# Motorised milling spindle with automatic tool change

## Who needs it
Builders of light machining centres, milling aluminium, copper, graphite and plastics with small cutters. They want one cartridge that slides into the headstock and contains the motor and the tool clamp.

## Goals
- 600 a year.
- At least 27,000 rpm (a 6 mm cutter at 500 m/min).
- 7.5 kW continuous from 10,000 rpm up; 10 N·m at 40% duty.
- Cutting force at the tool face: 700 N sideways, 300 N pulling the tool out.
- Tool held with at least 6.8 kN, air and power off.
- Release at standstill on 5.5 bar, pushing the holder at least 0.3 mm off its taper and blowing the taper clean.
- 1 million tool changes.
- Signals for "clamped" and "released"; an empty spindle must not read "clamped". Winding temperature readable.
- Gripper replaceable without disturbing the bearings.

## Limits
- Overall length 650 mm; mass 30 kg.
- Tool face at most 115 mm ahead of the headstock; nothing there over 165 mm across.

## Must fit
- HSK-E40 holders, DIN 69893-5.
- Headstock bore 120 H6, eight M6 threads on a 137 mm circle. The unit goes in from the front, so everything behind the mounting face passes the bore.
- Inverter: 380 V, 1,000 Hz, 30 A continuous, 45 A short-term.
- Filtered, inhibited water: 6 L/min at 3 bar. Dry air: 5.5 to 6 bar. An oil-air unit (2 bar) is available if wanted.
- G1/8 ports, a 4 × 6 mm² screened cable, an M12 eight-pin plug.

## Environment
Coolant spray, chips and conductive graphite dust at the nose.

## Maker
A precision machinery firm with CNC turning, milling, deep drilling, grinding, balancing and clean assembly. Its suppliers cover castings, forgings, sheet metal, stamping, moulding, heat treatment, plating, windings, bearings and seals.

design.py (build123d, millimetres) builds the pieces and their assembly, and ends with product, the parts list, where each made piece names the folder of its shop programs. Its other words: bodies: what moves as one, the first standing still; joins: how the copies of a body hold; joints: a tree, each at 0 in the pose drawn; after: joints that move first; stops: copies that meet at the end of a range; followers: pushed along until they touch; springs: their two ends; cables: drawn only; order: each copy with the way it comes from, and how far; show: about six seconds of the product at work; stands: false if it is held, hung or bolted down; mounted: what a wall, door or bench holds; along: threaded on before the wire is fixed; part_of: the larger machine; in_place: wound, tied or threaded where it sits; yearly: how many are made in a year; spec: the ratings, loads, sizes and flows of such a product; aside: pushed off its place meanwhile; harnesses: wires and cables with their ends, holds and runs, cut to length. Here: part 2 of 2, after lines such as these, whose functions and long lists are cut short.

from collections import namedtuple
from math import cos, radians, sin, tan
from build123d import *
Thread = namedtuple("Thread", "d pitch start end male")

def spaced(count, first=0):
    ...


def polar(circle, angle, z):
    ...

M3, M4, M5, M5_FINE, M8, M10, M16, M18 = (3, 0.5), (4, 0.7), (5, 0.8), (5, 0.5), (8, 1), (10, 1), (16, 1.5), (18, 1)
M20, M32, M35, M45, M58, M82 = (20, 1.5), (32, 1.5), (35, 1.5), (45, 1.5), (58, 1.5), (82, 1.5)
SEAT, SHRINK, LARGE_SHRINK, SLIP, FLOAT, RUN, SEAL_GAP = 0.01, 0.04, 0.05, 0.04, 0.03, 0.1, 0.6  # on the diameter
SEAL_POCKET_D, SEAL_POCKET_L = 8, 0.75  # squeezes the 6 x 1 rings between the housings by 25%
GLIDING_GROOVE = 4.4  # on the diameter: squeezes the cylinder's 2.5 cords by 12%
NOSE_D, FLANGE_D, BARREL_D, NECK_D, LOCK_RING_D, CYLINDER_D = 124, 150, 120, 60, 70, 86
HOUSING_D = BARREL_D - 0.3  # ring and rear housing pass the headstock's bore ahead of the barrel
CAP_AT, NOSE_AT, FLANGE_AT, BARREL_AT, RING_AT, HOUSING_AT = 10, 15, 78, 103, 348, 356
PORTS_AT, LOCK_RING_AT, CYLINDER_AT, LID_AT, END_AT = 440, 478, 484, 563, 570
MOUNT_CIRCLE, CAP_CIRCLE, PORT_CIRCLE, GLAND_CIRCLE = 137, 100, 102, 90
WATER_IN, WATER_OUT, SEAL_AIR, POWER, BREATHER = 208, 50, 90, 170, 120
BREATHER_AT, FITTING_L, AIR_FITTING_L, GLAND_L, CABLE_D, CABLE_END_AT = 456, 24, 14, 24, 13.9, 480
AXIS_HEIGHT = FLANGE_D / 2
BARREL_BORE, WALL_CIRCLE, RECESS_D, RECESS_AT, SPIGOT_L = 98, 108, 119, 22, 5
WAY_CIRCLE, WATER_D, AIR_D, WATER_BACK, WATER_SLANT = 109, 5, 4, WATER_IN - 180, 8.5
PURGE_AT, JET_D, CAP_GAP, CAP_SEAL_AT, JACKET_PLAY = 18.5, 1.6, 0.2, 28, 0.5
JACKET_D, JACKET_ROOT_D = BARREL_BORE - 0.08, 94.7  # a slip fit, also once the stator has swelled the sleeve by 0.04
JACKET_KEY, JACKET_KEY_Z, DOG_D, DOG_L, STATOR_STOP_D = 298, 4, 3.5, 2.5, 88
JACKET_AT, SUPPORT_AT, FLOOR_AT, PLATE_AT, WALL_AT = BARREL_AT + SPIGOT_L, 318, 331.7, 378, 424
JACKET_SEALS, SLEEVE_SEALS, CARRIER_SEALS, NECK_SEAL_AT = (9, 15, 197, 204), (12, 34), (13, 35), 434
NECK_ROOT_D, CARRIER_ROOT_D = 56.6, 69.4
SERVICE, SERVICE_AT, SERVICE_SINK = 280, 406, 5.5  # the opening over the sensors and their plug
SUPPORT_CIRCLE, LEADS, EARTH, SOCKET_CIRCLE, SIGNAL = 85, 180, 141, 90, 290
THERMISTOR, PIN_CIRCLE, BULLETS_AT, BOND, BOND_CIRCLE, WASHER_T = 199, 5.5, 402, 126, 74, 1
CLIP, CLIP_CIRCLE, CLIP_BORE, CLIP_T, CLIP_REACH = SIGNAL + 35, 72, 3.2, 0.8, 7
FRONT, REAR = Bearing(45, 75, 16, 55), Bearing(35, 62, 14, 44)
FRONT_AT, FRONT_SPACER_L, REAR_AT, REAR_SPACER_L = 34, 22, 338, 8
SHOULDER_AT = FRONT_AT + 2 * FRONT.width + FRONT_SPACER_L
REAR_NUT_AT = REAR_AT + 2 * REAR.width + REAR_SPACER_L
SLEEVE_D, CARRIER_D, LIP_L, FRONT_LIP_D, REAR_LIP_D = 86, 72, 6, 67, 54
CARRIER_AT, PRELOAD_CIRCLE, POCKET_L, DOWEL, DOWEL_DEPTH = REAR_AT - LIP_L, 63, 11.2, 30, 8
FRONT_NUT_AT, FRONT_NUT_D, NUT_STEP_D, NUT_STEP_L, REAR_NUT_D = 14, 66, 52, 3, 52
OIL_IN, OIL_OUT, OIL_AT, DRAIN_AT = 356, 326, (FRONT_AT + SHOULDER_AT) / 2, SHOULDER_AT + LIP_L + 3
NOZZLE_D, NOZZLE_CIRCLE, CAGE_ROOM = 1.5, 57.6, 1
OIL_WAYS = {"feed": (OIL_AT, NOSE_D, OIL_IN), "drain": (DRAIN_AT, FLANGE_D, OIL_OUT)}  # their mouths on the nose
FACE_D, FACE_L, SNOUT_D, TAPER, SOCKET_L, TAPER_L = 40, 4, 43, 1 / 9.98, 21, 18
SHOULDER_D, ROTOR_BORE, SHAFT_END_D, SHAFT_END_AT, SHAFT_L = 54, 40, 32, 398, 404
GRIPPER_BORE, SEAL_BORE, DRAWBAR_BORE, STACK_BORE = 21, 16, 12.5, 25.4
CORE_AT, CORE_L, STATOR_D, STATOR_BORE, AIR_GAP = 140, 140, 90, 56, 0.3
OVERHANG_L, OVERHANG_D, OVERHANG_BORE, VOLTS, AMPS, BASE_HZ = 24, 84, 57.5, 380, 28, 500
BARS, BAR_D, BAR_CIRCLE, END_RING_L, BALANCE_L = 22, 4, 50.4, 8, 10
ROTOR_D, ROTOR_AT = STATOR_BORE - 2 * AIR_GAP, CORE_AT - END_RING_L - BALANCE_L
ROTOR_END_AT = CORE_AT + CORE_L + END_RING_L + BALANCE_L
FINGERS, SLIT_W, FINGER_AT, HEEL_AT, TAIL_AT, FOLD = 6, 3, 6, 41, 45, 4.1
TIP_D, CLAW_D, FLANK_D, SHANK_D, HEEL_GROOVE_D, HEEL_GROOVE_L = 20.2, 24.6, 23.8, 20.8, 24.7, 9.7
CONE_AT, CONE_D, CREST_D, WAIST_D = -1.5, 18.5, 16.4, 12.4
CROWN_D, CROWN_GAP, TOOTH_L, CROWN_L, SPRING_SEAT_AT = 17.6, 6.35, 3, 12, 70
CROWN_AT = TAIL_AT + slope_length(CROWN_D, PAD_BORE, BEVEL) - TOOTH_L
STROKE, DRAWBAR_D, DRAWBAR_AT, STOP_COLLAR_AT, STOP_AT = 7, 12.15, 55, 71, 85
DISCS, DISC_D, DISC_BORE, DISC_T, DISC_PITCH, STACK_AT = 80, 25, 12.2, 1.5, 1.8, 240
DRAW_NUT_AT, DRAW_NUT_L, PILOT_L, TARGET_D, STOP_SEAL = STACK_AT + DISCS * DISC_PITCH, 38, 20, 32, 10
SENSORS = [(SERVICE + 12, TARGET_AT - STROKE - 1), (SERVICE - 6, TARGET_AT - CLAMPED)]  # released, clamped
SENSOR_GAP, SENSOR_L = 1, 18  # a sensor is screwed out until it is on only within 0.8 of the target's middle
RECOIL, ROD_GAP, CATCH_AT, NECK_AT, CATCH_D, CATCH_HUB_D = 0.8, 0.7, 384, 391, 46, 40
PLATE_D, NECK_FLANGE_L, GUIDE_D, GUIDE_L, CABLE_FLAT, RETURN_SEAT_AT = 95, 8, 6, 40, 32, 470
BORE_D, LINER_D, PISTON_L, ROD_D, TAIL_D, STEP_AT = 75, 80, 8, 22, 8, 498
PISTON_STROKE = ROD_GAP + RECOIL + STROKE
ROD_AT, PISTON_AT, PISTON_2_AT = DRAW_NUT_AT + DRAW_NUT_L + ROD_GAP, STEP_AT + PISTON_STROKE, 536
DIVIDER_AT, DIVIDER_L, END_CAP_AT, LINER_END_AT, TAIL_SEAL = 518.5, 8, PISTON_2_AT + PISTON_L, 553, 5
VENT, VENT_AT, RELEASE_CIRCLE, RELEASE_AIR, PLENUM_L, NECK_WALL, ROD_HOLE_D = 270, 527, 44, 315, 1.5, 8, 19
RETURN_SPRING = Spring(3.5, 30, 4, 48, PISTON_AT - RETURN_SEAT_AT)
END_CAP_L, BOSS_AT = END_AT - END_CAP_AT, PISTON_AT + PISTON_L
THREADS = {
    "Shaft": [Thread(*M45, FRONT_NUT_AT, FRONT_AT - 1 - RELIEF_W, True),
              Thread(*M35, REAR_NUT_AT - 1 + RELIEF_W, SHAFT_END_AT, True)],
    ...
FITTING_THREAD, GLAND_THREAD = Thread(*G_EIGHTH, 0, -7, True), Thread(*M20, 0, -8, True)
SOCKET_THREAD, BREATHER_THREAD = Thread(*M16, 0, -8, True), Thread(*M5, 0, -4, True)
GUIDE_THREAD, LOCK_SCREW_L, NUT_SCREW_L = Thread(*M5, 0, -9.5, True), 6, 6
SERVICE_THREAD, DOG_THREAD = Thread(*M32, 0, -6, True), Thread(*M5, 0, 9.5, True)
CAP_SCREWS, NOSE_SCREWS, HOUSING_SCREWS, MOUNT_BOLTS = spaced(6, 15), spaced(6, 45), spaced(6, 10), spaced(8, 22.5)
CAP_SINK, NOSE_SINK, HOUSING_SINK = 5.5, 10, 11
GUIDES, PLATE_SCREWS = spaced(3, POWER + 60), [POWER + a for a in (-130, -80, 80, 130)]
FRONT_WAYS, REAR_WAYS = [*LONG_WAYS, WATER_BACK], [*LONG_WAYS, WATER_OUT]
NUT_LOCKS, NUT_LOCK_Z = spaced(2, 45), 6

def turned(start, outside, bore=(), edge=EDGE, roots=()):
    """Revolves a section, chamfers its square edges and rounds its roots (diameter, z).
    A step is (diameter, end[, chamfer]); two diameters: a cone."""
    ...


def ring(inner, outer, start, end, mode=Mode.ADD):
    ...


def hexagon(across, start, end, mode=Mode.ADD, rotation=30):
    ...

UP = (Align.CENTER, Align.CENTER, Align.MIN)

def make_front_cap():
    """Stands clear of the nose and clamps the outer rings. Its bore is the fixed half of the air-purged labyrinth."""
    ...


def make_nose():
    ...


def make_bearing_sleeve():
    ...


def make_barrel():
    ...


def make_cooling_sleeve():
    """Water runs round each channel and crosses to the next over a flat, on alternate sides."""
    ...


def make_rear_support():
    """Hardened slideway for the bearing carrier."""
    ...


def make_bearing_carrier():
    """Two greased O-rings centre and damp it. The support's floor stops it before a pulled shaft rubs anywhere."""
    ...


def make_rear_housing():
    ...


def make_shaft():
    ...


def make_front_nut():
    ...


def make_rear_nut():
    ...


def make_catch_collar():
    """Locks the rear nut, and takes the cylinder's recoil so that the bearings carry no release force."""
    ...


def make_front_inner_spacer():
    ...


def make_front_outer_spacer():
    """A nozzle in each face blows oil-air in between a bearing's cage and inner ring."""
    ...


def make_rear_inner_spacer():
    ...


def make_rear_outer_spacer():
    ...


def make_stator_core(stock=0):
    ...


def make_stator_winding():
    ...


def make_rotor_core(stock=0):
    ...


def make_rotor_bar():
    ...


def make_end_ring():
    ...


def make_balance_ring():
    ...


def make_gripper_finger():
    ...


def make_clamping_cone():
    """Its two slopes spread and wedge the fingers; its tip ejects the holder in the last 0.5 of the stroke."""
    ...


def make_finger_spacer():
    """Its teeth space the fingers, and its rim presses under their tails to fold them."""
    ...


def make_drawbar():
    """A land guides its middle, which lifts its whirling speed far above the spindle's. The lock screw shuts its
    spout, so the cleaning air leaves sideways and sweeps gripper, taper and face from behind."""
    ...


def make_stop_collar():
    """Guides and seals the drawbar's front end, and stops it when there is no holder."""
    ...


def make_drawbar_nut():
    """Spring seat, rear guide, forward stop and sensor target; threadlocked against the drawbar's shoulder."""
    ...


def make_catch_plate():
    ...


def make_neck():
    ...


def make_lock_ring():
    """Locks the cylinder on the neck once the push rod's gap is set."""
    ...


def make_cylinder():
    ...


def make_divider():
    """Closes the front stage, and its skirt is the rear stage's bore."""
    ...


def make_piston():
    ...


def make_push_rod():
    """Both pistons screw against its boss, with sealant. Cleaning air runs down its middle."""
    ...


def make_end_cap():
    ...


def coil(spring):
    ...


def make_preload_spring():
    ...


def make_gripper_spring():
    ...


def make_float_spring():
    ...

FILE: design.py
def make_return_spring():
    return coil(RETURN_SPRING)


# Bought parts

def ball_row(bearing, play, mode):
    with Locations((0, 0, bearing.width / 2)):
        Torus((bearing.bore + bearing.outside) / 4, bearing.width / 4 + play, mode=mode)


def make_inner_ring(bearing):
    with BuildPart() as part:
        turned(0, [(bearing.land, bearing.width, 0)], [(bearing.bore, bearing.width, 0.8)])
        ball_row(bearing, 0.02, Mode.SUBTRACT)
    return part.part


def make_outer_ring(bearing):
    with BuildPart() as part:  # with balls and cage
        turned(0, [(bearing.outside, bearing.width, 0.8)], [(bearing.land + 0.1, bearing.width, 0)])
        ball_row(bearing, 0, Mode.ADD)
    return part.part


def make_disc_springs():
    inner, outer, land = DISC_BORE / 2, DISC_D / 2, 0.3
    with BuildPart() as part:
        with BuildSketch(Plane.XZ):
            for k in range(DISCS):
                low, high = k * DISC_PITCH, (k + 1) * DISC_PITCH
                foot, top, flat = (outer, inner, -land) if k % 2 == 0 else (inner, outer, land)
                corners = [(foot, low), (foot + flat, low), (top, high - DISC_T), (top, high), (top - flat, high),
                           (foot, low + DISC_T)]
                Polygon(*(corners if k % 2 else corners[::-1]), align=None)
        revolve(axis=Axis.Z)
    return part.part


def make_screw(d, length):
    head, key = {3: (5.5, 2.5), 4: (7, 3), 5: (8.5, 4)}[d]
    with BuildPart() as part:
        turned(-length, [(d, 0, 0.5), (head, d, 0.2)])
        hexagon(key, d / 2, d, Mode.SUBTRACT)
    return part.part


def make_guide_screw():
    with BuildPart() as part:
        turned(GUIDE_THREAD.end, [(GUIDE_THREAD.d, 0, 0.5), (GUIDE_D, GUIDE_L, 0), (10, GUIDE_L + 4.5)])
        hexagon(3, GUIDE_L + 2, GUIDE_L + 4.5, Mode.SUBTRACT)
    return part.part


def make_set_screw(d, length, key, socket):
    with BuildPart() as part:
        turned(-length, [(d, 0)])
        hexagon(key, -socket, 0, Mode.SUBTRACT)
    return part.part


def make_jacket_screw():
    with BuildPart() as part:
        turned(-DOG_L, [(DOG_D, 0), (DOG_THREAD.d, DOG_THREAD.end)])
        hexagon(2.5, DOG_THREAD.end - 3, DOG_THREAD.end, Mode.SUBTRACT)
    return part.part


def make_service_plug():
    with BuildPart() as part:
        turned(SERVICE_THREAD.end, [(SERVICE_THREAD.d, 0, 0.9), (35, 2.8)])
        hexagon(8, -2, 2.8, Mode.SUBTRACT)
    return part.part


def make_dowel():
    with BuildPart() as part:
        turned(0, [(3.1, 12)], [(1.9, 12, 0)])
    return part.part


def make_washer():
    with BuildPart() as part:
        ring(4.3, 8, 0, WASHER_T)
    return part.part


def make_o_ring(bore, cord):
    with BuildPart() as part:
        Torus((bore + cord) / 2, cord / 2)
    return part.part


def make_water_fitting():
    with BuildPart() as part:
        turned(FITTING_THREAD.end,
               [(FITTING_THREAD.d, 0), (14, 1.5), (10, 11), (11.5, FITTING_L, 0.2), (6.5, FITTING_L + 8)])
        hexagon(14, 1.5, 8)
        hexagon(12, 15, 22)
        ring(0, WATER_D, FITTING_THREAD.end, FITTING_L + 8, Mode.SUBTRACT)
    return part.part


def make_dust_cap():
    with BuildPart() as part:
        turned(0, [(9, 17, 0.6)])
        ring(0, 6.3, 0, 15.5, Mode.SUBTRACT)
    return part.part


def make_air_fitting():
    with BuildPart() as part:
        turned(FITTING_THREAD.end, [(FITTING_THREAD.d, 0), (12, AIR_FITTING_L - 2), (10, AIR_FITTING_L)])
        hexagon(13, 0, 7)
        ring(0, AIR_D, FITTING_THREAD.end, 0, Mode.SUBTRACT)
        ring(0, 6, 0, AIR_FITTING_L, Mode.SUBTRACT)
    return part.part


def make_gland():
    with BuildPart() as part:
        turned(GLAND_THREAD.end, [(GLAND_THREAD.d, 0), (20, 10), (21.5, GLAND_L - 3), ((21.5, 17), GLAND_L)])
        hexagon(22, 0, 5)
        hexagon(22, 11, GLAND_L - 4)
        ring(0, CABLE_D, 8, GLAND_L, Mode.SUBTRACT)
        ring(0, 15, GLAND_THREAD.end, 8, Mode.SUBTRACT)
    return part.part


def make_socket():
    """Takes an angled plug, which has 30 of room in front of the cylinder."""
    with BuildPart() as part:
        turned(SOCKET_THREAD.end, [(SOCKET_THREAD.d, 0), (12, 14)])
        hexagon(18, 0, 4)
        ring(0, 8.2, 5, 14, Mode.SUBTRACT)
        with Locations(*[polar(PIN_CIRCLE, angle, 5) for angle in spaced(7)], Pos(0, 0, 5)):
            Cylinder(0.4, 6, align=UP)
    return part.part


def make_breather():
    with BuildPart() as part:
        turned(BREATHER_THREAD.end, [(BREATHER_THREAD.d, 0), (7, 4, 1)])
        ring(0, 2.5, BREATHER_THREAD.end, 4, Mode.SUBTRACT)
    return part.part


def make_sensor():
    with BuildPart() as part:
        turned(0, [(M5_FINE[0], SENSOR_L)])
    return part.part


def make_sensor_nut():
    with BuildPart() as part:
        hexagon(8, 0, 2.5)
        Hole(M5_FINE[0] / 2)
    return part.part


def make_cable_clip():
    with BuildPart() as part:
        with BuildSketch(Plane.XZ):
            Polygon((4, 0), (4, 2 * CLIP_T), (-CLIP_REACH, 2 * CLIP_T), (-CLIP_REACH, 0), align=None)
            with Locations((-CLIP_REACH, CLIP_BORE / 2 + CLIP_T)):
                Circle(CLIP_BORE / 2 + CLIP_T)
                Circle(CLIP_BORE / 2, mode=Mode.SUBTRACT)
        extrude(amount=4, both=True)
        Hole(1.7)
    return part.part


def make_thermistor():
    with BuildPart() as part:
        Box(4, 8, 2, align=UP)
    return part.part


# Places in the product

def at(distance, circle=0, angle=0):
    return Pos(0, 0, AXIS_HEIGHT) * Plane.YZ.location * polar(circle, angle, distance)


def point(distance, circle=0, angle=0):
    return [round(v, 3) for v in at(distance, circle, angle).position]


def radial(angle, length=1):
    return [0, round(length * cos(radians(angle)), 5), round(length * sin(radians(angle)), 5)]


FORWARD, OUTWARD = Rot(Y=180), Rot(Y=90)
FRONT_PAIR, REAR_PAIR = (FRONT_AT, SHOULDER_AT - FRONT.width), (REAR_AT, REAR_NUT_AT - REAR.width)
LEADS_AT, LEADS_CIRCLE, SENSOR_CIRCLE = CORE_AT + CORE_L + OVERHANG_L, 79, TARGET_D + 2 * SENSOR_GAP
BALANCE_PLANES = [(ROTOR_AT, 90), (ROTOR_END_AT - BALANCE_L, 270)]
EARTH_STUD, BOND_STUD = (PLATE_AT, SUPPORT_CIRCLE, EARTH), (NECK_AT + NECK_FLANGE_L, BOND_CIRCLE, BOND)

if __name__ == "__main__":
    finger, bar, short_screw = make_gripper_finger(), make_rotor_bar(), make_screw(5, 16)
    port_seal, bore_seal = make_o_ring(6, 1), make_o_ring(BORE_D - GLIDING_GROOVE, 2.5)
    nut_lock = OUTWARD * Pos(Z=NUT_SCREW_L) * make_set_screw(4, NUT_SCREW_L, 2, 2)
    assembly = Compound(children=[
        at(BARREL_AT) * make_barrel(),  # Barrel-1
        at(JACKET_AT, 0, WATER_IN) * make_cooling_sleeve(),  # Cooling sleeve-1
        *[at(JACKET_AT + z) * make_o_ring(JACKET_ROOT_D, 2) for z in JACKET_SEALS],  # Jacket seal
        at(JACKET_AT + JACKET_KEY_Z, JACKET_D, JACKET_KEY) * OUTWARD * make_jacket_screw(),  # Jacket screw-1
        at(CORE_AT) * make_stator_core(),  # Stator core-1
        at(CORE_AT) * make_stator_winding(),  # Stator winding-1
        at(LEADS_AT, LEADS_CIRCLE, THERMISTOR) * make_thermistor(),  # Thermistor-1
        at(RECESS_AT) * make_nose(),  # Nose-1
        at(RECESS_AT) * make_bearing_sleeve(),  # Bearing sleeve-1
        *[at(RECESS_AT + z) * make_o_ring(SLEEVE_D - 3, 2) for z in SLEEVE_SEALS],  # Sleeve seal
        *[at(RECESS_AT + NOSE_SINK, WALL_CIRCLE, a) * FORWARD * make_screw(5, 80) for a in NOSE_SCREWS],  # Nose screw
        *[at(z, d - 0.6, a) * OUTWARD * make_set_screw(5, 5, 2.5, 2) for z, d, a in OIL_WAYS.values()],  # Oil plug
        at(CAP_AT) * make_front_cap(),  # Front cap-1
        at(CAP_SEAL_AT) * make_o_ring(FRONT.outside - 2.5, 1.5),  # Cap seal-1
        at(PURGE_AT, RECESS_D - 0.4, SEAL_AIR) * OUTWARD * make_set_screw(3, 3, 1.5, 1.2),  # Air plug-1
        *[at(CAP_AT + CAP_SINK, CAP_CIRCLE, a) * FORWARD * short_screw for a in CAP_SCREWS],  # Cap screw
        *[at(BARREL_AT - SEAL_POCKET_L / 2, WAY_CIRCLE, a) * port_seal for a in FRONT_WAYS],  # Port seal
        *[at(z, WAY_CIRCLE, a) * port_seal for z in (RING_AT + SEAL_POCKET_L / 2, HOUSING_AT - SEAL_POCKET_L / 2)
          for a in REAR_WAYS],  # Port seal
        at(RECESS_AT - SEAL_POCKET_L / 2, WAY_CIRCLE, SEAL_AIR) * port_seal,  # Port seal-16
        at(0) * make_shaft(),  # Shaft-1
        at(CORE_AT) * make_rotor_core(),  # Rotor core-1
        *[at(CORE_AT - END_RING_L, BAR_CIRCLE, a) * bar for a in spaced(BARS)],  # Rotor bar
        *[at(z) * make_end_ring() for z in (CORE_AT - END_RING_L, CORE_AT + CORE_L)],  # End ring
        *[at(z) * make_balance_ring() for z, _ in BALANCE_PLANES],  # Balance ring
        *[at(z + BALANCE_L / 2, SHOULDER_D - 1, a) * OUTWARD * make_set_screw(4, 5, 2, 2)
          for z, a in BALANCE_PLANES],  # Balance screw
        *[at(z) * make_inner_ring(FRONT) for z in FRONT_PAIR],  # Front bearing inner
        *[at(z) * make_outer_ring(FRONT) for z in FRONT_PAIR],  # Front bearing outer
        at(FRONT_AT + FRONT.width) * make_front_inner_spacer(),  # Front inner spacer-1
        at(FRONT_AT + FRONT.width, 0, OIL_IN) * make_front_outer_spacer(),  # Front outer spacer-1
        at(FRONT_NUT_AT) * make_front_nut(),  # Front nut-1
        at(RING_AT) * make_rear_support(),  # Rear support-1
        at(FLOOR_AT - DOWEL_DEPTH, PRELOAD_CIRCLE, DOWEL) * make_dowel(),  # Dowel-1
        *[at(FLOOR_AT - POCKET_L, PRELOAD_CIRCLE, a) * make_preload_spring() for a in spaced(6)],  # Preload spring
        at(CARRIER_AT) * make_bearing_carrier(),  # Bearing carrier-1
        *[at(CARRIER_AT + z) * make_o_ring(CARRIER_ROOT_D, 1.5) for z in CARRIER_SEALS],  # Carrier seal
        *[at(z) * make_inner_ring(REAR) for z in REAR_PAIR],  # Rear bearing inner
        *[at(z) * make_outer_ring(REAR) for z in REAR_PAIR],  # Rear bearing outer
        at(REAR_AT + REAR.width) * make_rear_inner_spacer(),  # Rear inner spacer-1
        at(REAR_AT + REAR.width) * make_rear_outer_spacer(),  # Rear outer spacer-1
        at(REAR_NUT_AT) * make_rear_nut(),  # Rear nut-1
        *[at(FRONT_NUT_AT + NUT_LOCK_Z, M45[0], a) * nut_lock for a in NUT_LOCKS],  # Nut set screw
        *[at(REAR_NUT_AT + NUT_LOCK_Z, M35[0], a) * nut_lock for a in NUT_LOCKS],  # Nut set screw
        at(CATCH_AT) * make_catch_collar(),  # Catch collar-1
        at(DRAWBAR_AT) * make_drawbar(),  # Drawbar-1
        at(STOP_COLLAR_AT) * make_stop_collar(),  # Stop collar-1
        at(STOP_COLLAR_AT + STOP_SEAL) * make_o_ring(SEAL_BORE - 3, 2),  # Drawbar seal-1
        at(STACK_AT) * make_disc_springs(),  # Disc springs-1
        at(DRAW_NUT_AT) * make_drawbar_nut(),  # Drawbar nut-1
        at(CROWN_AT + CROWN_L) * make_gripper_spring(),  # Gripper spring-1
        at(CROWN_AT) * make_finger_spacer(),  # Finger spacer-1
        *[at(FINGER_AT, 0, a) * finger for a in spaced(FINGERS)],  # Gripper finger
        at(CONE_AT) * make_clamping_cone(),  # Clamping cone-1
        at(DRAWBAR_AT - LOCK_SCREW_L) * FORWARD * make_set_screw(8, LOCK_SCREW_L, 4, 3),  # Lock screw-1
        at(PLATE_AT) * make_catch_plate(),  # Catch plate-1
        at(NECK_AT) * make_neck(),  # Neck-1
        at(NECK_SEAL_AT) * make_o_ring(NECK_ROOT_D, 2),  # Neck seal-1
        *[at(NECK_AT + NECK_FLANGE_L, SUPPORT_CIRCLE, a) * short_screw for a in PLATE_SCREWS],  # Plate screw
        *[at(NECK_AT + NECK_FLANGE_L, SUPPORT_CIRCLE, a) * make_float_spring() for a in GUIDES],  # Float spring
        *[at(PLATE_AT, SUPPORT_CIRCLE, a) * make_guide_screw() for a in GUIDES],  # Guide screw
        *[at(z, SENSOR_CIRCLE, a) * OUTWARD * make_sensor() for a, z in SENSORS],  # Sensor
        *[at(z, NECK_D - RUN, a) * OUTWARD * make_sensor_nut() for a, z in SENSORS],  # Sensor nut
        *[at(*stud) * make_washer() for stud in (EARTH_STUD, BOND_STUD)],  # Earth washer
        *[at(*stud) * Pos(Z=WASHER_T) * make_screw(4, 8) for stud in (EARTH_STUD, BOND_STUD)],  # Earth screw
        at(HOUSING_AT) * make_rear_housing(),  # Rear housing-1
        at(WALL_AT, CLIP_CIRCLE, CLIP) * FORWARD * make_cable_clip(),  # Cable clip-1
        at(WALL_AT - 2 * CLIP_T, CLIP_CIRCLE, CLIP) * FORWARD * make_screw(3, 8),  # Clip screw-1
        *[at(PORTS_AT - HOUSING_SINK, WALL_CIRCLE, a) * make_screw(5, 90) for a in HOUSING_SCREWS],  # Housing screw
        *[at(PORTS_AT, PORT_CIRCLE, a) * make_water_fitting() for a in (WATER_IN, WATER_OUT)],  # Water fitting
        *[at(PORTS_AT + FITTING_L, PORT_CIRCLE, a) * make_dust_cap() for a in (WATER_IN, WATER_OUT)],  # Dust cap
        at(PORTS_AT, PORT_CIRCLE, SEAL_AIR) * make_air_fitting(),  # Air fitting-1
        at(PORTS_AT, GLAND_CIRCLE, POWER) * make_gland(),  # Cable gland-1
        at(PORTS_AT, SOCKET_CIRCLE, SIGNAL) * make_socket(),  # Signal socket-1
        at(SERVICE_AT, HOUSING_D - 2 * SERVICE_SINK, SERVICE) * OUTWARD
        * make_service_plug(),  # Service plug-1
        at(BREATHER_AT, NECK_D - RUN, BREATHER) * OUTWARD * make_breather(),  # Breather-1
        at(LOCK_RING_AT) * make_lock_ring(),  # Lock ring-1
        at(CYLINDER_AT) * make_cylinder(),  # Cylinder-1
        at(RETURN_SEAT_AT) * make_return_spring(),  # Return spring-1
        at(BOSS_AT) * make_push_rod(),  # Push rod-1
        *[at(z) * make_piston() for z in (PISTON_AT, PISTON_2_AT)],  # Piston
        at(DIVIDER_AT) * make_divider(),  # Divider-1
        at(END_CAP_AT) * make_end_cap(),  # End cap-1
        *[at(z + PISTON_L / 2) * bore_seal for z in (PISTON_AT, PISTON_2_AT, DIVIDER_AT, END_CAP_AT)],  # Bore seal
        at(DIVIDER_AT + DIVIDER_L / 2) * make_o_ring(ROD_D, 2.5),  # Rod seal-1
        at(END_CAP_AT + TAIL_SEAL) * make_o_ring(TAIL_D, 1.5),  # Tail seal-1
        at(END_AT, RELEASE_CIRCLE, RELEASE_AIR) * make_air_fitting(),  # Air fitting-2
        at(END_AT) * make_air_fitting(),  # Air fitting-3
        at(PORTS_AT, PORT_CIRCLE, OIL_IN) * make_air_fitting(),  # Air fitting-4
        at(PORTS_AT, PORT_CIRCLE, OIL_OUT) * make_air_fitting(),  # Air fitting-5
    ])


# The product

def made(name, material, finish):
    entry = {"folder": name.lower().replace(" ", "_"), "material": material, "finish": finish}
    return name, entry | threaded(*THREADS.get(name, []))


def threaded(*threads):
    listed = [{"male": t.male, "d": t.d, "pitch": t.pitch, "from": [0, 0, t.start], "to": [0, 0, t.end]}
              for t in threads]
    return {"threads": listed} if listed else {}


def unit(name, material, finish, *threads):
    return {"bought": name, "material": material, "finish": finish} | threaded(*threads)


def copies(name, last, first=1):
    return [f"{name}-{k}" for k in range(first, last + 1)]


def put(way, travel, *names):
    return {"put": list(names), "from": way, "travel": travel}


def group(name, first, *steps):
    return {"group": name, "steps": [{"put": [first]}, *steps]}


def slide(name, on, moves, distance, way, travel, **more):
    return {"name": name, "type": "slide", "on": on, "moves": moves, "at": point(distance), "axis": way,
            "range": [0, travel], **more}


def spring(copy, body, start, other, end, circle=0, angle=0):
    return {"copy": copy, "from": [body, point(start, circle, angle)], "to": [other, point(end, circle, angle)]}


AHEAD, BEHIND = [-1, 0, 0], [1, 0, 0]
STAINLESS, ALLOY = "stainless steel 420", "alloy steel 42CrMo4"
CASE, LIGHT = "case-hardening steel 20MnCr5", "aluminium 6061-T6"
BRIGHT, BLACK = "chrome", "black anodised"  # the stainless is polished to a mirror and not plated
DLC = "blackened steel"  # the look of the gripper's low-friction carbon coating, about 0.002 thick
FINGER_ANGLES = list(enumerate(spaced(FINGERS), 1))
PHASES = list(enumerate([("U", "brown"), ("V", "black"), ("W", "grey")], 1))
BULLETS = {"by": "bullet", "at": point(BULLETS_AT, SUPPORT_CIRCLE - 3, LEADS), "row": radial(LEADS + 90),
           "mm2": 6, "fitted_in_place": True}  # insulated 5 mm bullets, crimped on once the leads are threaded
SIGNAL_PLUG = {"by": "JST GH 8", "at": point(SERVICE_AT + 5, 88, SERVICE), "row": BEHIND,
               "after": "@housing"}  # joined and parted through the service opening
SIGNALS = list(enumerate([  # net, source, pin of the socket, colour, amps
    ("+24V", "sensor1.1", 3, "brown", 0.1), ("RELEASED", "sensor1.2", 1, "black", 0.1),
    ("0V", "sensor1.3", 4, "blue", 0.1),
    ("+24V", "sensor2.1", 3, "brown", 0.1), ("CLAMPED", "sensor2.2", 2, "black", 0.1),
    ("0V", "sensor2.3", 4, "blue", 0.1),
    ("KTY+", "heat.1", 5, "red", 0.002), ("KTY-", "heat.2", 6, "white", 0.002)], 1))

product = {
    "name": "HSK-E40 motor spindle",
    "yearly": 600,
    "part_of": "machining centre",
    "stands": False,
    "mounted": ["Nose-1"],
    "pieces": dict([
        *[made(name, STAINLESS, BRIGHT) for name in ("Front cap", "Nose", "Barrel")],
        *[made(name, STAINLESS, "stainless steel") for name in ("Bearing sleeve", "Push rod", "Cooling sleeve")],
        made("Balance ring", ALLOY, "steel"),  # grows with the shaft, so stays tight when hot
        made("Rear support", STAINLESS, "brass"),
        *[made(name, LIGHT, BLACK)
          for name in ("Rear housing", "Neck", "Lock ring", "Cylinder", "End cap", "Divider", "Piston")],
        made("Shaft", CASE, "steel"),
        made("Clamping cone", CASE, DLC),
        *[made(name, ALLOY, "blackened steel") for name in ("Front nut", "Rear nut", "Catch collar")],
        *[made(name, ALLOY, "steel")
          for name in ("Catch plate", "Drawbar", "Stop collar", "Drawbar nut", "Finger spacer")],
        made("Gripper finger", "tool steel S7", DLC),
        *[made(name, "bearing steel 100Cr6", "steel") for name in (
            "Bearing carrier", "Front inner spacer", "Front outer spacer", "Rear inner spacer", "Rear outer spacer")],
        *[made(name, "electrical steel NO20", "steel") for name in ("Stator core", "Rotor core")],
        made("Stator winding", "copper winding", "copper"),
        made("Rotor bar", "copper ETP", "copper"),
        made("End ring", "copper CuCr1Zr", "copper"),
        *[made(f"{name} spring", "spring steel", "steel") for name in ("Preload", "Gripper", "Float", "Return")],
    ]) | {
        **{f"Front bearing {part}": unit("angular-contact ball bearing 7009 C P4 DT hybrid, open", "steel", "steel")
           for part in ("inner", "outer")},
        **{f"Rear bearing {part}": unit("angular-contact ball bearing 7007 C P4 DT hybrid, sealed", "steel", "steel")
           for part in ("inner", "outer")},
        "Disc springs": unit("disc spring stack, 80 x DIN 2093 A25 in series, free length 164", "spring steel",
                             "blackened steel"),
        "Cap screw": {"bought": "ISO4762 M5x16", "finish": "stainless steel"},
        "Plate screw": {"bought": "ISO4762 M5x16"},
        "Nose screw": {"bought": "ISO4762 M5x80"},
        "Housing screw": {"bought": "ISO4762 M5x90"},
        "Earth screw": {"bought": "ISO4762 M4x8"},
        "Earth washer": unit("serrated lock washer DIN 6798 A4.3", "spring steel", "zinc steel"),
        "Clip screw": {"bought": "ISO4762 M3x8"},
        "Cable clip": unit("P-clip 3.2 for M3", "PA6", "white plastic"),
        "Air plug": {"bought": "ISO4026 M3x3"},
        "Oil plug": {"bought": "ISO4026 M5x5", "finish": "stainless steel"},
        "Balance screw": {"bought": "ISO4026 M4x5"},
        "Jacket screw": unit("dog-point set screw ISO 4028 M5x12", "stainless steel", "stainless steel", DOG_THREAD),
        "Service plug": unit("blanking plug M32x1.5, with sealing ring", "brass", "nickel", SERVICE_THREAD),
        "Nut set screw": unit("brass-tipped set screw M4x6", "steel", "blackened steel",
                              Thread(*M4, 0, -NUT_SCREW_L, True)),
        "Dowel": unit("spring pin ISO 8752 3x12", "spring steel", "blackened steel"),
        "Sensor nut": {"bought": "ISO4035 M5x0.5"},
        "Guide screw": unit("shoulder screw ISO 7379 6 x 40, M5", "steel", "blackened steel", GUIDE_THREAD),
        "Lock screw": unit("flat-point set screw M8x1 x 6", "steel", "blackened steel",
                           Thread(*M8, 0, -LOCK_SCREW_L, True)),
        **{name: {"bought": f"ORING {size}", "material": "rubber FKM"} for name, size in (
            ("Jacket seal", "94x2"), ("Sleeve seal", "83x2"), ("Port seal", "6x1"), ("Drawbar seal", "13x2"),
            ("Cap seal", "72.5x1.5"), ("Carrier seal", "69x1.5"), ("Neck seal", "56x2"))},
        **{name: {"bought": f"ORING {size}", "material": "rubber NBR"} for name, size in (
            ("Bore seal", "70x2.5"), ("Rod seal", "22x2.5"), ("Tail seal", "8x1.5"))},
        "Water fitting": unit("hose fitting G1/8 for 8x6 hose, with sealing ring", "brass", "nickel", FITTING_THREAD),
        "Air fitting": unit("push-in fitting G1/8 for 6 mm tube, with sealing ring", "brass", "nickel", FITTING_THREAD),
        "Dust cap": unit("push-on dust cap 6.3 x 17", "TPE", "#c0202a plastic"),
        "Breather": unit("breather silencer M5", "brass", "nickel", BREATHER_THREAD),
        "Cable gland": unit("EMC cable gland M20x1.5 for 10 to 14 mm cable", "brass", "nickel", GLAND_THREAD),
        "Signal socket": unit("M12 8-pin panel connector, M16x1.5", "brass", "nickel", SOCKET_THREAD),
        "Sensor": unit("inductive sensor M5x0.5 PNP NO 10-30 V, range 1.5", "stainless steel", "stainless steel",
                       Thread(*M5_FINE, 0, SENSOR_L, True)),
        "Thermistor": unit("KTY84-130 winding temperature sensor, double-sleeved for 4 kV", "glass", "white plastic"),
    },
    "bodies": {
        "frame": ["Barrel-1"],  # with the bearing carrier, which slides a few tenths as the shaft warms
        "shaft": ["Shaft-1", "Rotor core-1", *copies("Rotor bar", BARS), *copies("End ring", 2),
                  *copies("Balance ring", 2), *copies("Front bearing inner", 2), *copies("Rear bearing inner", 2),
                  "Front inner spacer-1", "Rear inner spacer-1", "Front nut-1", "Rear nut-1",
                  *copies("Nut set screw", 4), *copies("Balance screw", 2), "Catch collar-1",
                  "Disc springs-1", "Gripper spring-1"],
        "drawbar": ["Drawbar-1", "Stop collar-1", "Drawbar seal-1", "Drawbar nut-1", "Clamping cone-1", "Lock screw-1"],
        **{f"finger {k}": [f"Gripper finger-{k}"] for k, _ in FINGER_ANGLES},
        "spacer": ["Finger spacer-1"],
        "cylinder": ["Neck-1", "Catch plate-1", *copies("Plate screw", 4), *copies("Sensor", 2),
                     *copies("Sensor nut", 2), "Neck seal-1", "Earth washer-2", "Earth screw-2",
                     "Breather-1", "Lock ring-1", "Cylinder-1", "Divider-1", "End cap-1", *copies("Bore seal", 4, 3),
                     "Rod seal-1", "Tail seal-1", *copies("Air fitting", 3, 2), "Return spring-1"],
        "pistons": ["Push rod-1", *copies("Piston", 2), *copies("Bore seal", 2)],
    },
    "joins": [
        # Sleeves, cores, balance rings and inner rings are shrunk on warm
        # The winding's glue is its varnish, and the cage is silver-brazed by induction
        # Threadlocker holds cap, guide, balance and set screws, both collars and the drawbar nut
        # Sealant closes and locks the threads of the pistons and of the air and oil plugs
        ["Stator core-1", "Cooling sleeve-1", "press"],
        ["Stator winding-1", "Stator core-1", "glue"], ["Thermistor-1", "Stator winding-1", "glue"],
        ["Bearing sleeve-1", "Nose-1", "press"], ["Dowel-1", "Rear support-1", "press"],
        *[[name, "Shaft-1", "press"] for name in ("Rotor core-1", *copies("Balance ring", 2),
                                                  *copies("Front bearing inner", 2), *copies("Rear bearing inner", 2))],
        *[[name, end, "braze"] for name in copies("Rotor bar", BARS) for end in copies("End ring", 2)],
        *[[f"Dust cap-{k}", f"Water fitting-{k}", "press"] for k in (1, 2)],
    ],
    "joints": [
        {"name": "spindle", "type": "hinge", "on": "frame", "moves": "shaft", "at": point(FRONT_AT), "axis": AHEAD},
        slide("recoil", "frame", "cylinder", WALL_AT, BEHIND, RECOIL),
        # The rod crosses its gap before the cylinder recoils
        slide("release", "cylinder", "pistons", PISTON_AT, AHEAD, PISTON_STROKE, after={"recoil": RECOIL}),
        slide("draw", "shaft", "drawbar", STOP_AT, AHEAD, STROKE),  # 0 without a holder, 2 with one clamped
        # The fingers have no pins: they rock on their heels
        *[{"name": f"fold {k}", "type": "hinge", "on": "shaft", "moves": f"finger {k}", "at": point(HEEL_AT, CLAW_D, a),
           "axis": radial(a + 90), "range": [0, FOLD]} for k, a in FINGER_ANGLES],
        slide("follow", "shaft", "spacer", CROWN_AT, AHEAD, 0.8),
    ],
    "stops": [
        {"joint": "recoil", "at": 0, "between": ["Catch plate-1", "Rear support-1"]},
        {"joint": "recoil", "at": RECOIL, "between": ["Catch plate-1", "Catch collar-1"]},
        {"joint": "release", "at": 0, "between": ["Piston-2", "End cap-1"]},
        {"joint": "release", "at": PISTON_STROKE, "between": ["Piston-1", "Cylinder-1"]},
        {"joint": "draw", "at": 0, "between": ["Stop collar-1", "Shaft-1"]},
        {"joint": "draw", "at": STROKE, "between": ["Drawbar nut-1", "Shaft-1"]},
    ],
    "followers": [
        {"joint": "draw", "between": ["Drawbar nut-1", "Push rod-1"], "toward": -1},
        *[{"joint": f"fold {k}", "between": [f"Gripper finger-{k}", "Clamping cone-1"], "toward": 1}
          for k, _ in FINGER_ANGLES],
        {"joint": "follow", "between": ["Finger spacer-1", "Gripper finger-1"], "toward": 1},
    ],
    "springs": [
        spring("Disc springs-1", "shaft", STACK_AT, "drawbar", DRAW_NUT_AT),
        spring("Gripper spring-1", "spacer", CROWN_AT + CROWN_L, "shaft", SPRING_SEAT_AT),
        spring("Return spring-1", "cylinder", RETURN_SEAT_AT, "pistons", PISTON_AT),
        *[spring(f"Float spring-{k}", "cylinder", NECK_AT + NECK_FLANGE_L, "frame", PLATE_AT + GUIDE_L,
                 SUPPORT_CIRCLE, a) for k, a in enumerate(GUIDES, 1)],
    ],
    "order": [
        {"put": ["Barrel-1"]},
        group("stator", "Stator core-1", {"put": ["Stator winding-1"], "in_place": "wound"},
              put(BEHIND, 10, "Thermistor-1"),
              put(AHEAD, 220, "Cooling sleeve-1"), put(AHEAD, 20, *copies("Jacket seal", 2)),
              put(BEHIND, 20, *copies("Jacket seal", 4, 3))),
        put(BEHIND, 250, "@stator"),
        put(radial(JACKET_KEY), 15, "Jacket screw-1"),  # places, keys and earths the sleeve
        group("rotor", "Rotor core-1", put(BEHIND, 160, *copies("Rotor bar", BARS)), put(AHEAD, 15, "End ring-1"),
              put(BEHIND, 15, "End ring-2")),
        group("sleeve", "Bearing sleeve-1", put(AHEAD, 20, "Sleeve seal-1"), put(BEHIND, 20, "Sleeve seal-2")),
        group("nose", "Nose-1", put(AHEAD, 80, "@sleeve")),
        group("drawbar", "Drawbar-1", put(AHEAD, 30, "Stop collar-1"), put(AHEAD, 30, "Drawbar seal-1")),
        group("shaft", "Shaft-1", put(BEHIND, 280, "Balance ring-1"), put(BEHIND, 280, "@rotor"),
              put(BEHIND, 120, "Balance ring-2"),
              put(AHEAD, 120, "@nose"), put(AHEAD, 90, "Front bearing inner-2", "Front bearing outer-2"),
              put(AHEAD, 70, "Front inner spacer-1"), put(AHEAD, 70, "Front outer spacer-1"),
              put(AHEAD, 60, "Front bearing inner-1", "Front bearing outer-1"), put(AHEAD, 40, "Front nut-1"),
              *[put(radial(a), 12, f"Nut set screw-{k}") for k, a in enumerate(NUT_LOCKS, 1)],
              put(AHEAD, 430, "@drawbar"), put(BEHIND, 180, "Disc springs-1"),
              put(BEHIND, 40, "Drawbar nut-1"),  # a press holds the discs down until its thread bites
              *[put(radial(a), 10, f"Balance screw-{k}") for k, (_, a) in enumerate(BALANCE_PLANES, 1)],
              put(BEHIND, 10, *copies("Port seal", 5))),
        put(AHEAD, 330, "@shaft"),
        put(AHEAD, 100, *copies("Nose screw", 6)),
        group("cap", "Front cap-1", put(radial(SEAL_AIR), 10, "Air plug-1"),
              put(BEHIND, 20, "Port seal-16", "Cap seal-1")),
        put(AHEAD, 40, "@cap"),
        put(AHEAD, 30, *copies("Cap screw", 6)),  # until now a wire in the oil feed keeps the outer spacer in line
        *[put(radial(a), 10, f"Oil plug-{k}") for k, a in enumerate((OIL_IN, OIL_OUT), 1)],
        group("carrier", "Bearing carrier-1", put(AHEAD, 20, "Carrier seal-1"), put(BEHIND, 20, "Carrier seal-2")),
        group("support", "Rear support-1", put(BEHIND, 60, "Dowel-1"), put(AHEAD, 40, *copies("Port seal", 10, 6)),
              put(BEHIND, 30, *copies("Port seal", 15, 11)), put(BEHIND, 60, *copies("Preload spring", 6)),
              put(BEHIND, 50, "@carrier")),
        put(BEHIND, 110, "@support"),
        put(BEHIND, 90, "Rear bearing inner-1", "Rear bearing outer-1"),
        put(BEHIND, 80, "Rear inner spacer-1", "Rear outer spacer-1"),
        put(BEHIND, 70, "Rear bearing inner-2", "Rear bearing outer-2"),
        put(BEHIND, 50, "Rear nut-1"),
        *[put(radial(a), 12, f"Nut set screw-{k}") for k, a in enumerate(NUT_LOCKS, 3)],
        *[put(BEHIND, 50, f"{name}-1") for name in ("Catch plate", "Catch collar", "Neck")],
        put(BEHIND, 70, "Neck seal-1"),
        *[put(BEHIND, 50, *copies(name, 2)) for name in ("Earth washer", "Earth screw")],
        put(BEHIND, 30, *copies("Plate screw", 4), *copies("Float spring", 3)),
        put(BEHIND, 60, *copies("Guide screw", 3)),
        *[put(radial(a), 40, f"{name}-{k}") for k, (a, _) in enumerate(SENSORS, 1)
          for name in ("Sensor", "Sensor nut")],
        group("housing", "Rear housing-1", put(BEHIND, 20, "Cable gland-1"), put(BEHIND, 20, "Signal socket-1"),
              put(AHEAD, 80, "Cable clip-1"), put(AHEAD, 90, "Clip screw-1")),
        put(BEHIND, 150, "@housing"),
        put(BEHIND, 110, *copies("Housing screw", 6)),
        put(BEHIND, 20, *copies("Water fitting", 2), "Air fitting-1", *copies("Air fitting", 5, 4)),
        put(radial(BREATHER), 15, "Breather-1"),
        *[put(BEHIND, 100, f"{name}-1") for name in ("Lock ring", "Cylinder", "Return spring")],
        group("divider", "Divider-1", put(AHEAD, 10, "Bore seal-3", "Rod seal-1")),
        group("pistons", "Push rod-1", put(AHEAD, 100, "Piston-1"), put(AHEAD, 10, "Bore seal-1"),
              put(BEHIND, 50, "@divider"),
              group("rear piston", "Piston-2", put(BEHIND, 10, "Bore seal-2")), put(BEHIND, 30, "@rear piston")),
        put(BEHIND, 150, "@pistons"),
        group("end cap", "End cap-1", put(AHEAD, 10, "Bore seal-4", "Tail seal-1")),
        put(BEHIND, 30, "@end cap"),
        put(BEHIND, 15, *copies("Air fitting", 3, 2)),
        put(AHEAD, 80, "Gripper spring-1"),
        put(AHEAD, 70, "Finger spacer-1"),
        *[{"put": [f"Gripper finger-{k}"], "path": [radial(a, -2.2), [-60, 0, 0]],
           "aside": {"Finger spacer-1": [4.7, 0, 0]}}
          for k, a in FINGER_ANGLES],
        put(AHEAD, 80, "Clamping cone-1"),
        put(AHEAD, 70, "Lock screw-1"),
        put(radial(SERVICE), 15, "Service plug-1"),  # once the sensors are set, with a holder in the taper
        put(BEHIND, 12, *copies("Dust cap", 2)),
    ],
    "harnesses": [
        {"name": "Motor leads", "after": "Earth screw-1",
         "ends": {"motor": {"on": "Stator winding-1", "by": "lead", "at": point(LEADS_AT, LEADS_CIRCLE, LEADS),
                            "out": BEHIND, "row": radial(LEADS + 90), "pitch": 3.2},
                  "joint": BULLETS | {"out": AHEAD, "mates": "Power cable.joint"}},
         "runs": [{"via": ["motor", 88, point(SUPPORT_AT + 5, SUPPORT_CIRCLE, LEADS), "joint"], "cover": "sleeve"}],
         "wires": [[net, f"motor.{k}", f"joint.{k}", f"4 mm2 PTFE {colour}", AMPS] for k, (net, colour) in PHASES]},

        {"name": "Power cable", "after": "Earth screw-1",
         "ends": {"joint": BULLETS | {"out": BEHIND, "mates": "Motor leads.joint"},
                  "earth": {"on": "Earth screw-1", "by": "ring M4", "at": point(*EARTH_STUD),
                            "out": radial(POWER + 80), "row": BEHIND, "fitted_in_place": True},
                  "bond": {"on": "Earth screw-2", "by": "ring M4", "at": point(*BOND_STUD),  # earths the cylinder
                           "out": radial(BOND + 80), "row": BEHIND, "fitted_in_place": True},
                  "jacket": {"by": "strip", "at": point(PORTS_AT, GLAND_CIRCLE, POWER), "along": BEHIND},
                  "inverter": {"by": "open", "at": point(CABLE_END_AT, GLAND_CIRCLE, POWER), "out": AHEAD}},
         "holds": {"gland": {"by": "Cable gland-1", "at": point(PORTS_AT + 16, GLAND_CIRCLE, POWER),
                             "along": BEHIND, "after": "@housing"}},
         "runs": [["joint", 27, "jacket"], ["earth", 70, "jacket"], ["bond", 51, "jacket"],
                  ["jacket", 16, "gland", 24, "inverter"]],
         "wires": [*[[net, f"joint.{k}", f"jacket.{k}", f"6 mm2 PTFE {colour}", AMPS] for k, (net, colour) in PHASES],
                   ["PE", "earth.1", "jacket.4", "6 mm2 PTFE green-yellow"],
                   ["PE", "bond.1", "jacket.4", "2.5 mm2 PTFE green-yellow"]],  # crimp-spliced to the core
         "cables": [{"kind": "4x6 screened orange motor cable 600 V", "d": CABLE_D, "from": "jacket", "to": "inverter",
                     "cores": [*[[net, str(k), str(k), colour, AMPS] for k, (net, colour) in PHASES],
                               ["PE", "4", "4", "green-yellow", 0]]}]},
        {"name": "Signals", "after": "Sensor nut-2",
         "ends": {"plug": SIGNAL_PLUG | {"out": radial(SERVICE - 90), "mates": "Socket lead.plug"},
                  "heat": {"on": "Thermistor-1", "by": "lead", "at": point(LEADS_AT + 2, LEADS_CIRCLE, THERMISTOR),
                           "out": BEHIND, "pitch": 1},
                  **{f"sensor{k}": {"on": f"Sensor-{k}", "by": "lead", "at": point(z, SENSOR_CIRCLE + 2 * SENSOR_L, a),
                                    "out": radial(a), "row": BEHIND, "pitch": 1}
                     for k, (a, z) in enumerate(SENSORS, 1)}},
         "holds": {"dab": {"by": "glue", "on": "Rear support-1",
                           "at": point(PLATE_AT - 3, SUPPORT_CIRCLE - 6.5, THERMISTOR), "along": BEHIND}},
         "runs": [{"via": ["heat", 70, "dab", 115, point(NECK_AT + 5, SUPPORT_CIRCLE, THERMISTOR),
                           point(411, 68, GUIDES[0]), point(411, 82, 255), "plug"], "cover": "sleeve"},
                  ["sensor1", 65, point(404, 80, 285), point(402, 74, 270), point(408, 78, 250), "plug"],
                  ["sensor2", 60, point(420, 78, 265), point(418, 82, 245), "plug"]],
         "wires": [[net, source, f"plug.{k}", f"AWG26 PTFE {colour}", amps]
                   for k, (net, source, _, colour, amps) in SIGNALS]},
        {"name": "Socket lead", "after": "Clip screw-1",  # soldered to the socket on the bench
         "ends": {"plug": SIGNAL_PLUG | {"out": radial(SERVICE + 90), "mates": "Signals.plug"},
                  "socket": {"on": "Signal socket-1", "by": "solder",
                             "at": point(PORTS_AT + SOCKET_THREAD.end, SOCKET_CIRCLE, SIGNAL), "out": AHEAD,
                             "pins": {str(k): list((at(PORTS_AT, SOCKET_CIRCLE, SIGNAL)
                                                    * polar(PIN_CIRCLE, a, SOCKET_THREAD.end)).position)
                                      for k, a in enumerate(spaced(7), 1)}}},
         "holds": {"clip": {"by": "Cable clip-1", "along": radial(CLIP + 90),
                            "at": point(WALL_AT - CLIP_T - CLIP_BORE / 2, CLIP_CIRCLE + 2 * CLIP_REACH, CLIP)}},
         "runs": [["socket", 42, "clip", 58, point(416, 88, CLIP + 14), point(411, 88, CLIP - 10), "plug"]],
         "wires": [[net, f"plug.{k}", f"socket.{pin}", f"AWG26 PTFE {colour}", amps]
                   for k, (net, _, pin, colour, amps) in SIGNALS]},
    ],
    "spec": {
        "size": [585, FLANGE_D, FLANGE_D], "volts": VOLTS, "watts": 8500, "grams": 33000,
        "mates": [["Shaft-1", "HSK-E40 spindle"], ["Nose-1", f"PCD {MOUNT_CIRCLE}"],
                  ["Rear housing-1", "G1/8 port", point(PORTS_AT, PORT_CIRCLE, WATER_OUT), BEHIND],
                  ["End cap-1", "G1/8 port", point(END_AT), BEHIND]],
        # Needed: the discs and 1.4 kN to knock the holder out. Rated: 5.5 bar, less the return spring
        "work": [{"drive": "release", "by": "fluid", "out": "draw", "travel": STROKE, "newtons": 3830, "rated": 4210}],
        "loads": [{"on": "Shaft-1", "newtons": 800, "way": [0, 1, 0], "at": point(0)},
                  {"joint": "spindle", "newton_metres": 12.15}, {"in": "Cylinder-1", "bar": 6}],
        "flows": [{"of": "water", "bar": 3, "in": point(PORTS_AT + 5, PORT_CIRCLE, WATER_IN),
                   "out": point(PORTS_AT + 5, PORT_CIRCLE, WATER_OUT)},
                  {"of": "air", "bar": 1.5, "in": point(PORTS_AT + 5, PORT_CIRCLE, SEAL_AIR),
                   "out": point(CAP_AT, SNOUT_D + SEAL_GAP / 2)},
                  {"of": "air", "bar": 2, "in": point(PORTS_AT + 5, PORT_CIRCLE, OIL_IN),  # carries the oil
                   "out": point(FRONT_AT + FRONT.width + CAGE_ROOM, NOZZLE_CIRCLE, OIL_IN)},
                  {"of": "air", "bar": 2, "in": point(END_AT + 5), "out": point(FACE_L, 28), "bore": 3,
                   "open": {"recoil": RECOIL, "release": PISTON_STROKE}}],
    },
    "show": [
        {"move": {"recoil": RECOIL}, "seconds": 0.3},
        {"move": {"release": PISTON_STROKE}, "seconds": 1.2},
        {"move": {"release": 0}, "seconds": 1.2},
        {"move": {"recoil": 0}, "seconds": 0.3},
        {"move": {"spindle": 1440}, "seconds": 3, "steady": True},
    ],
}
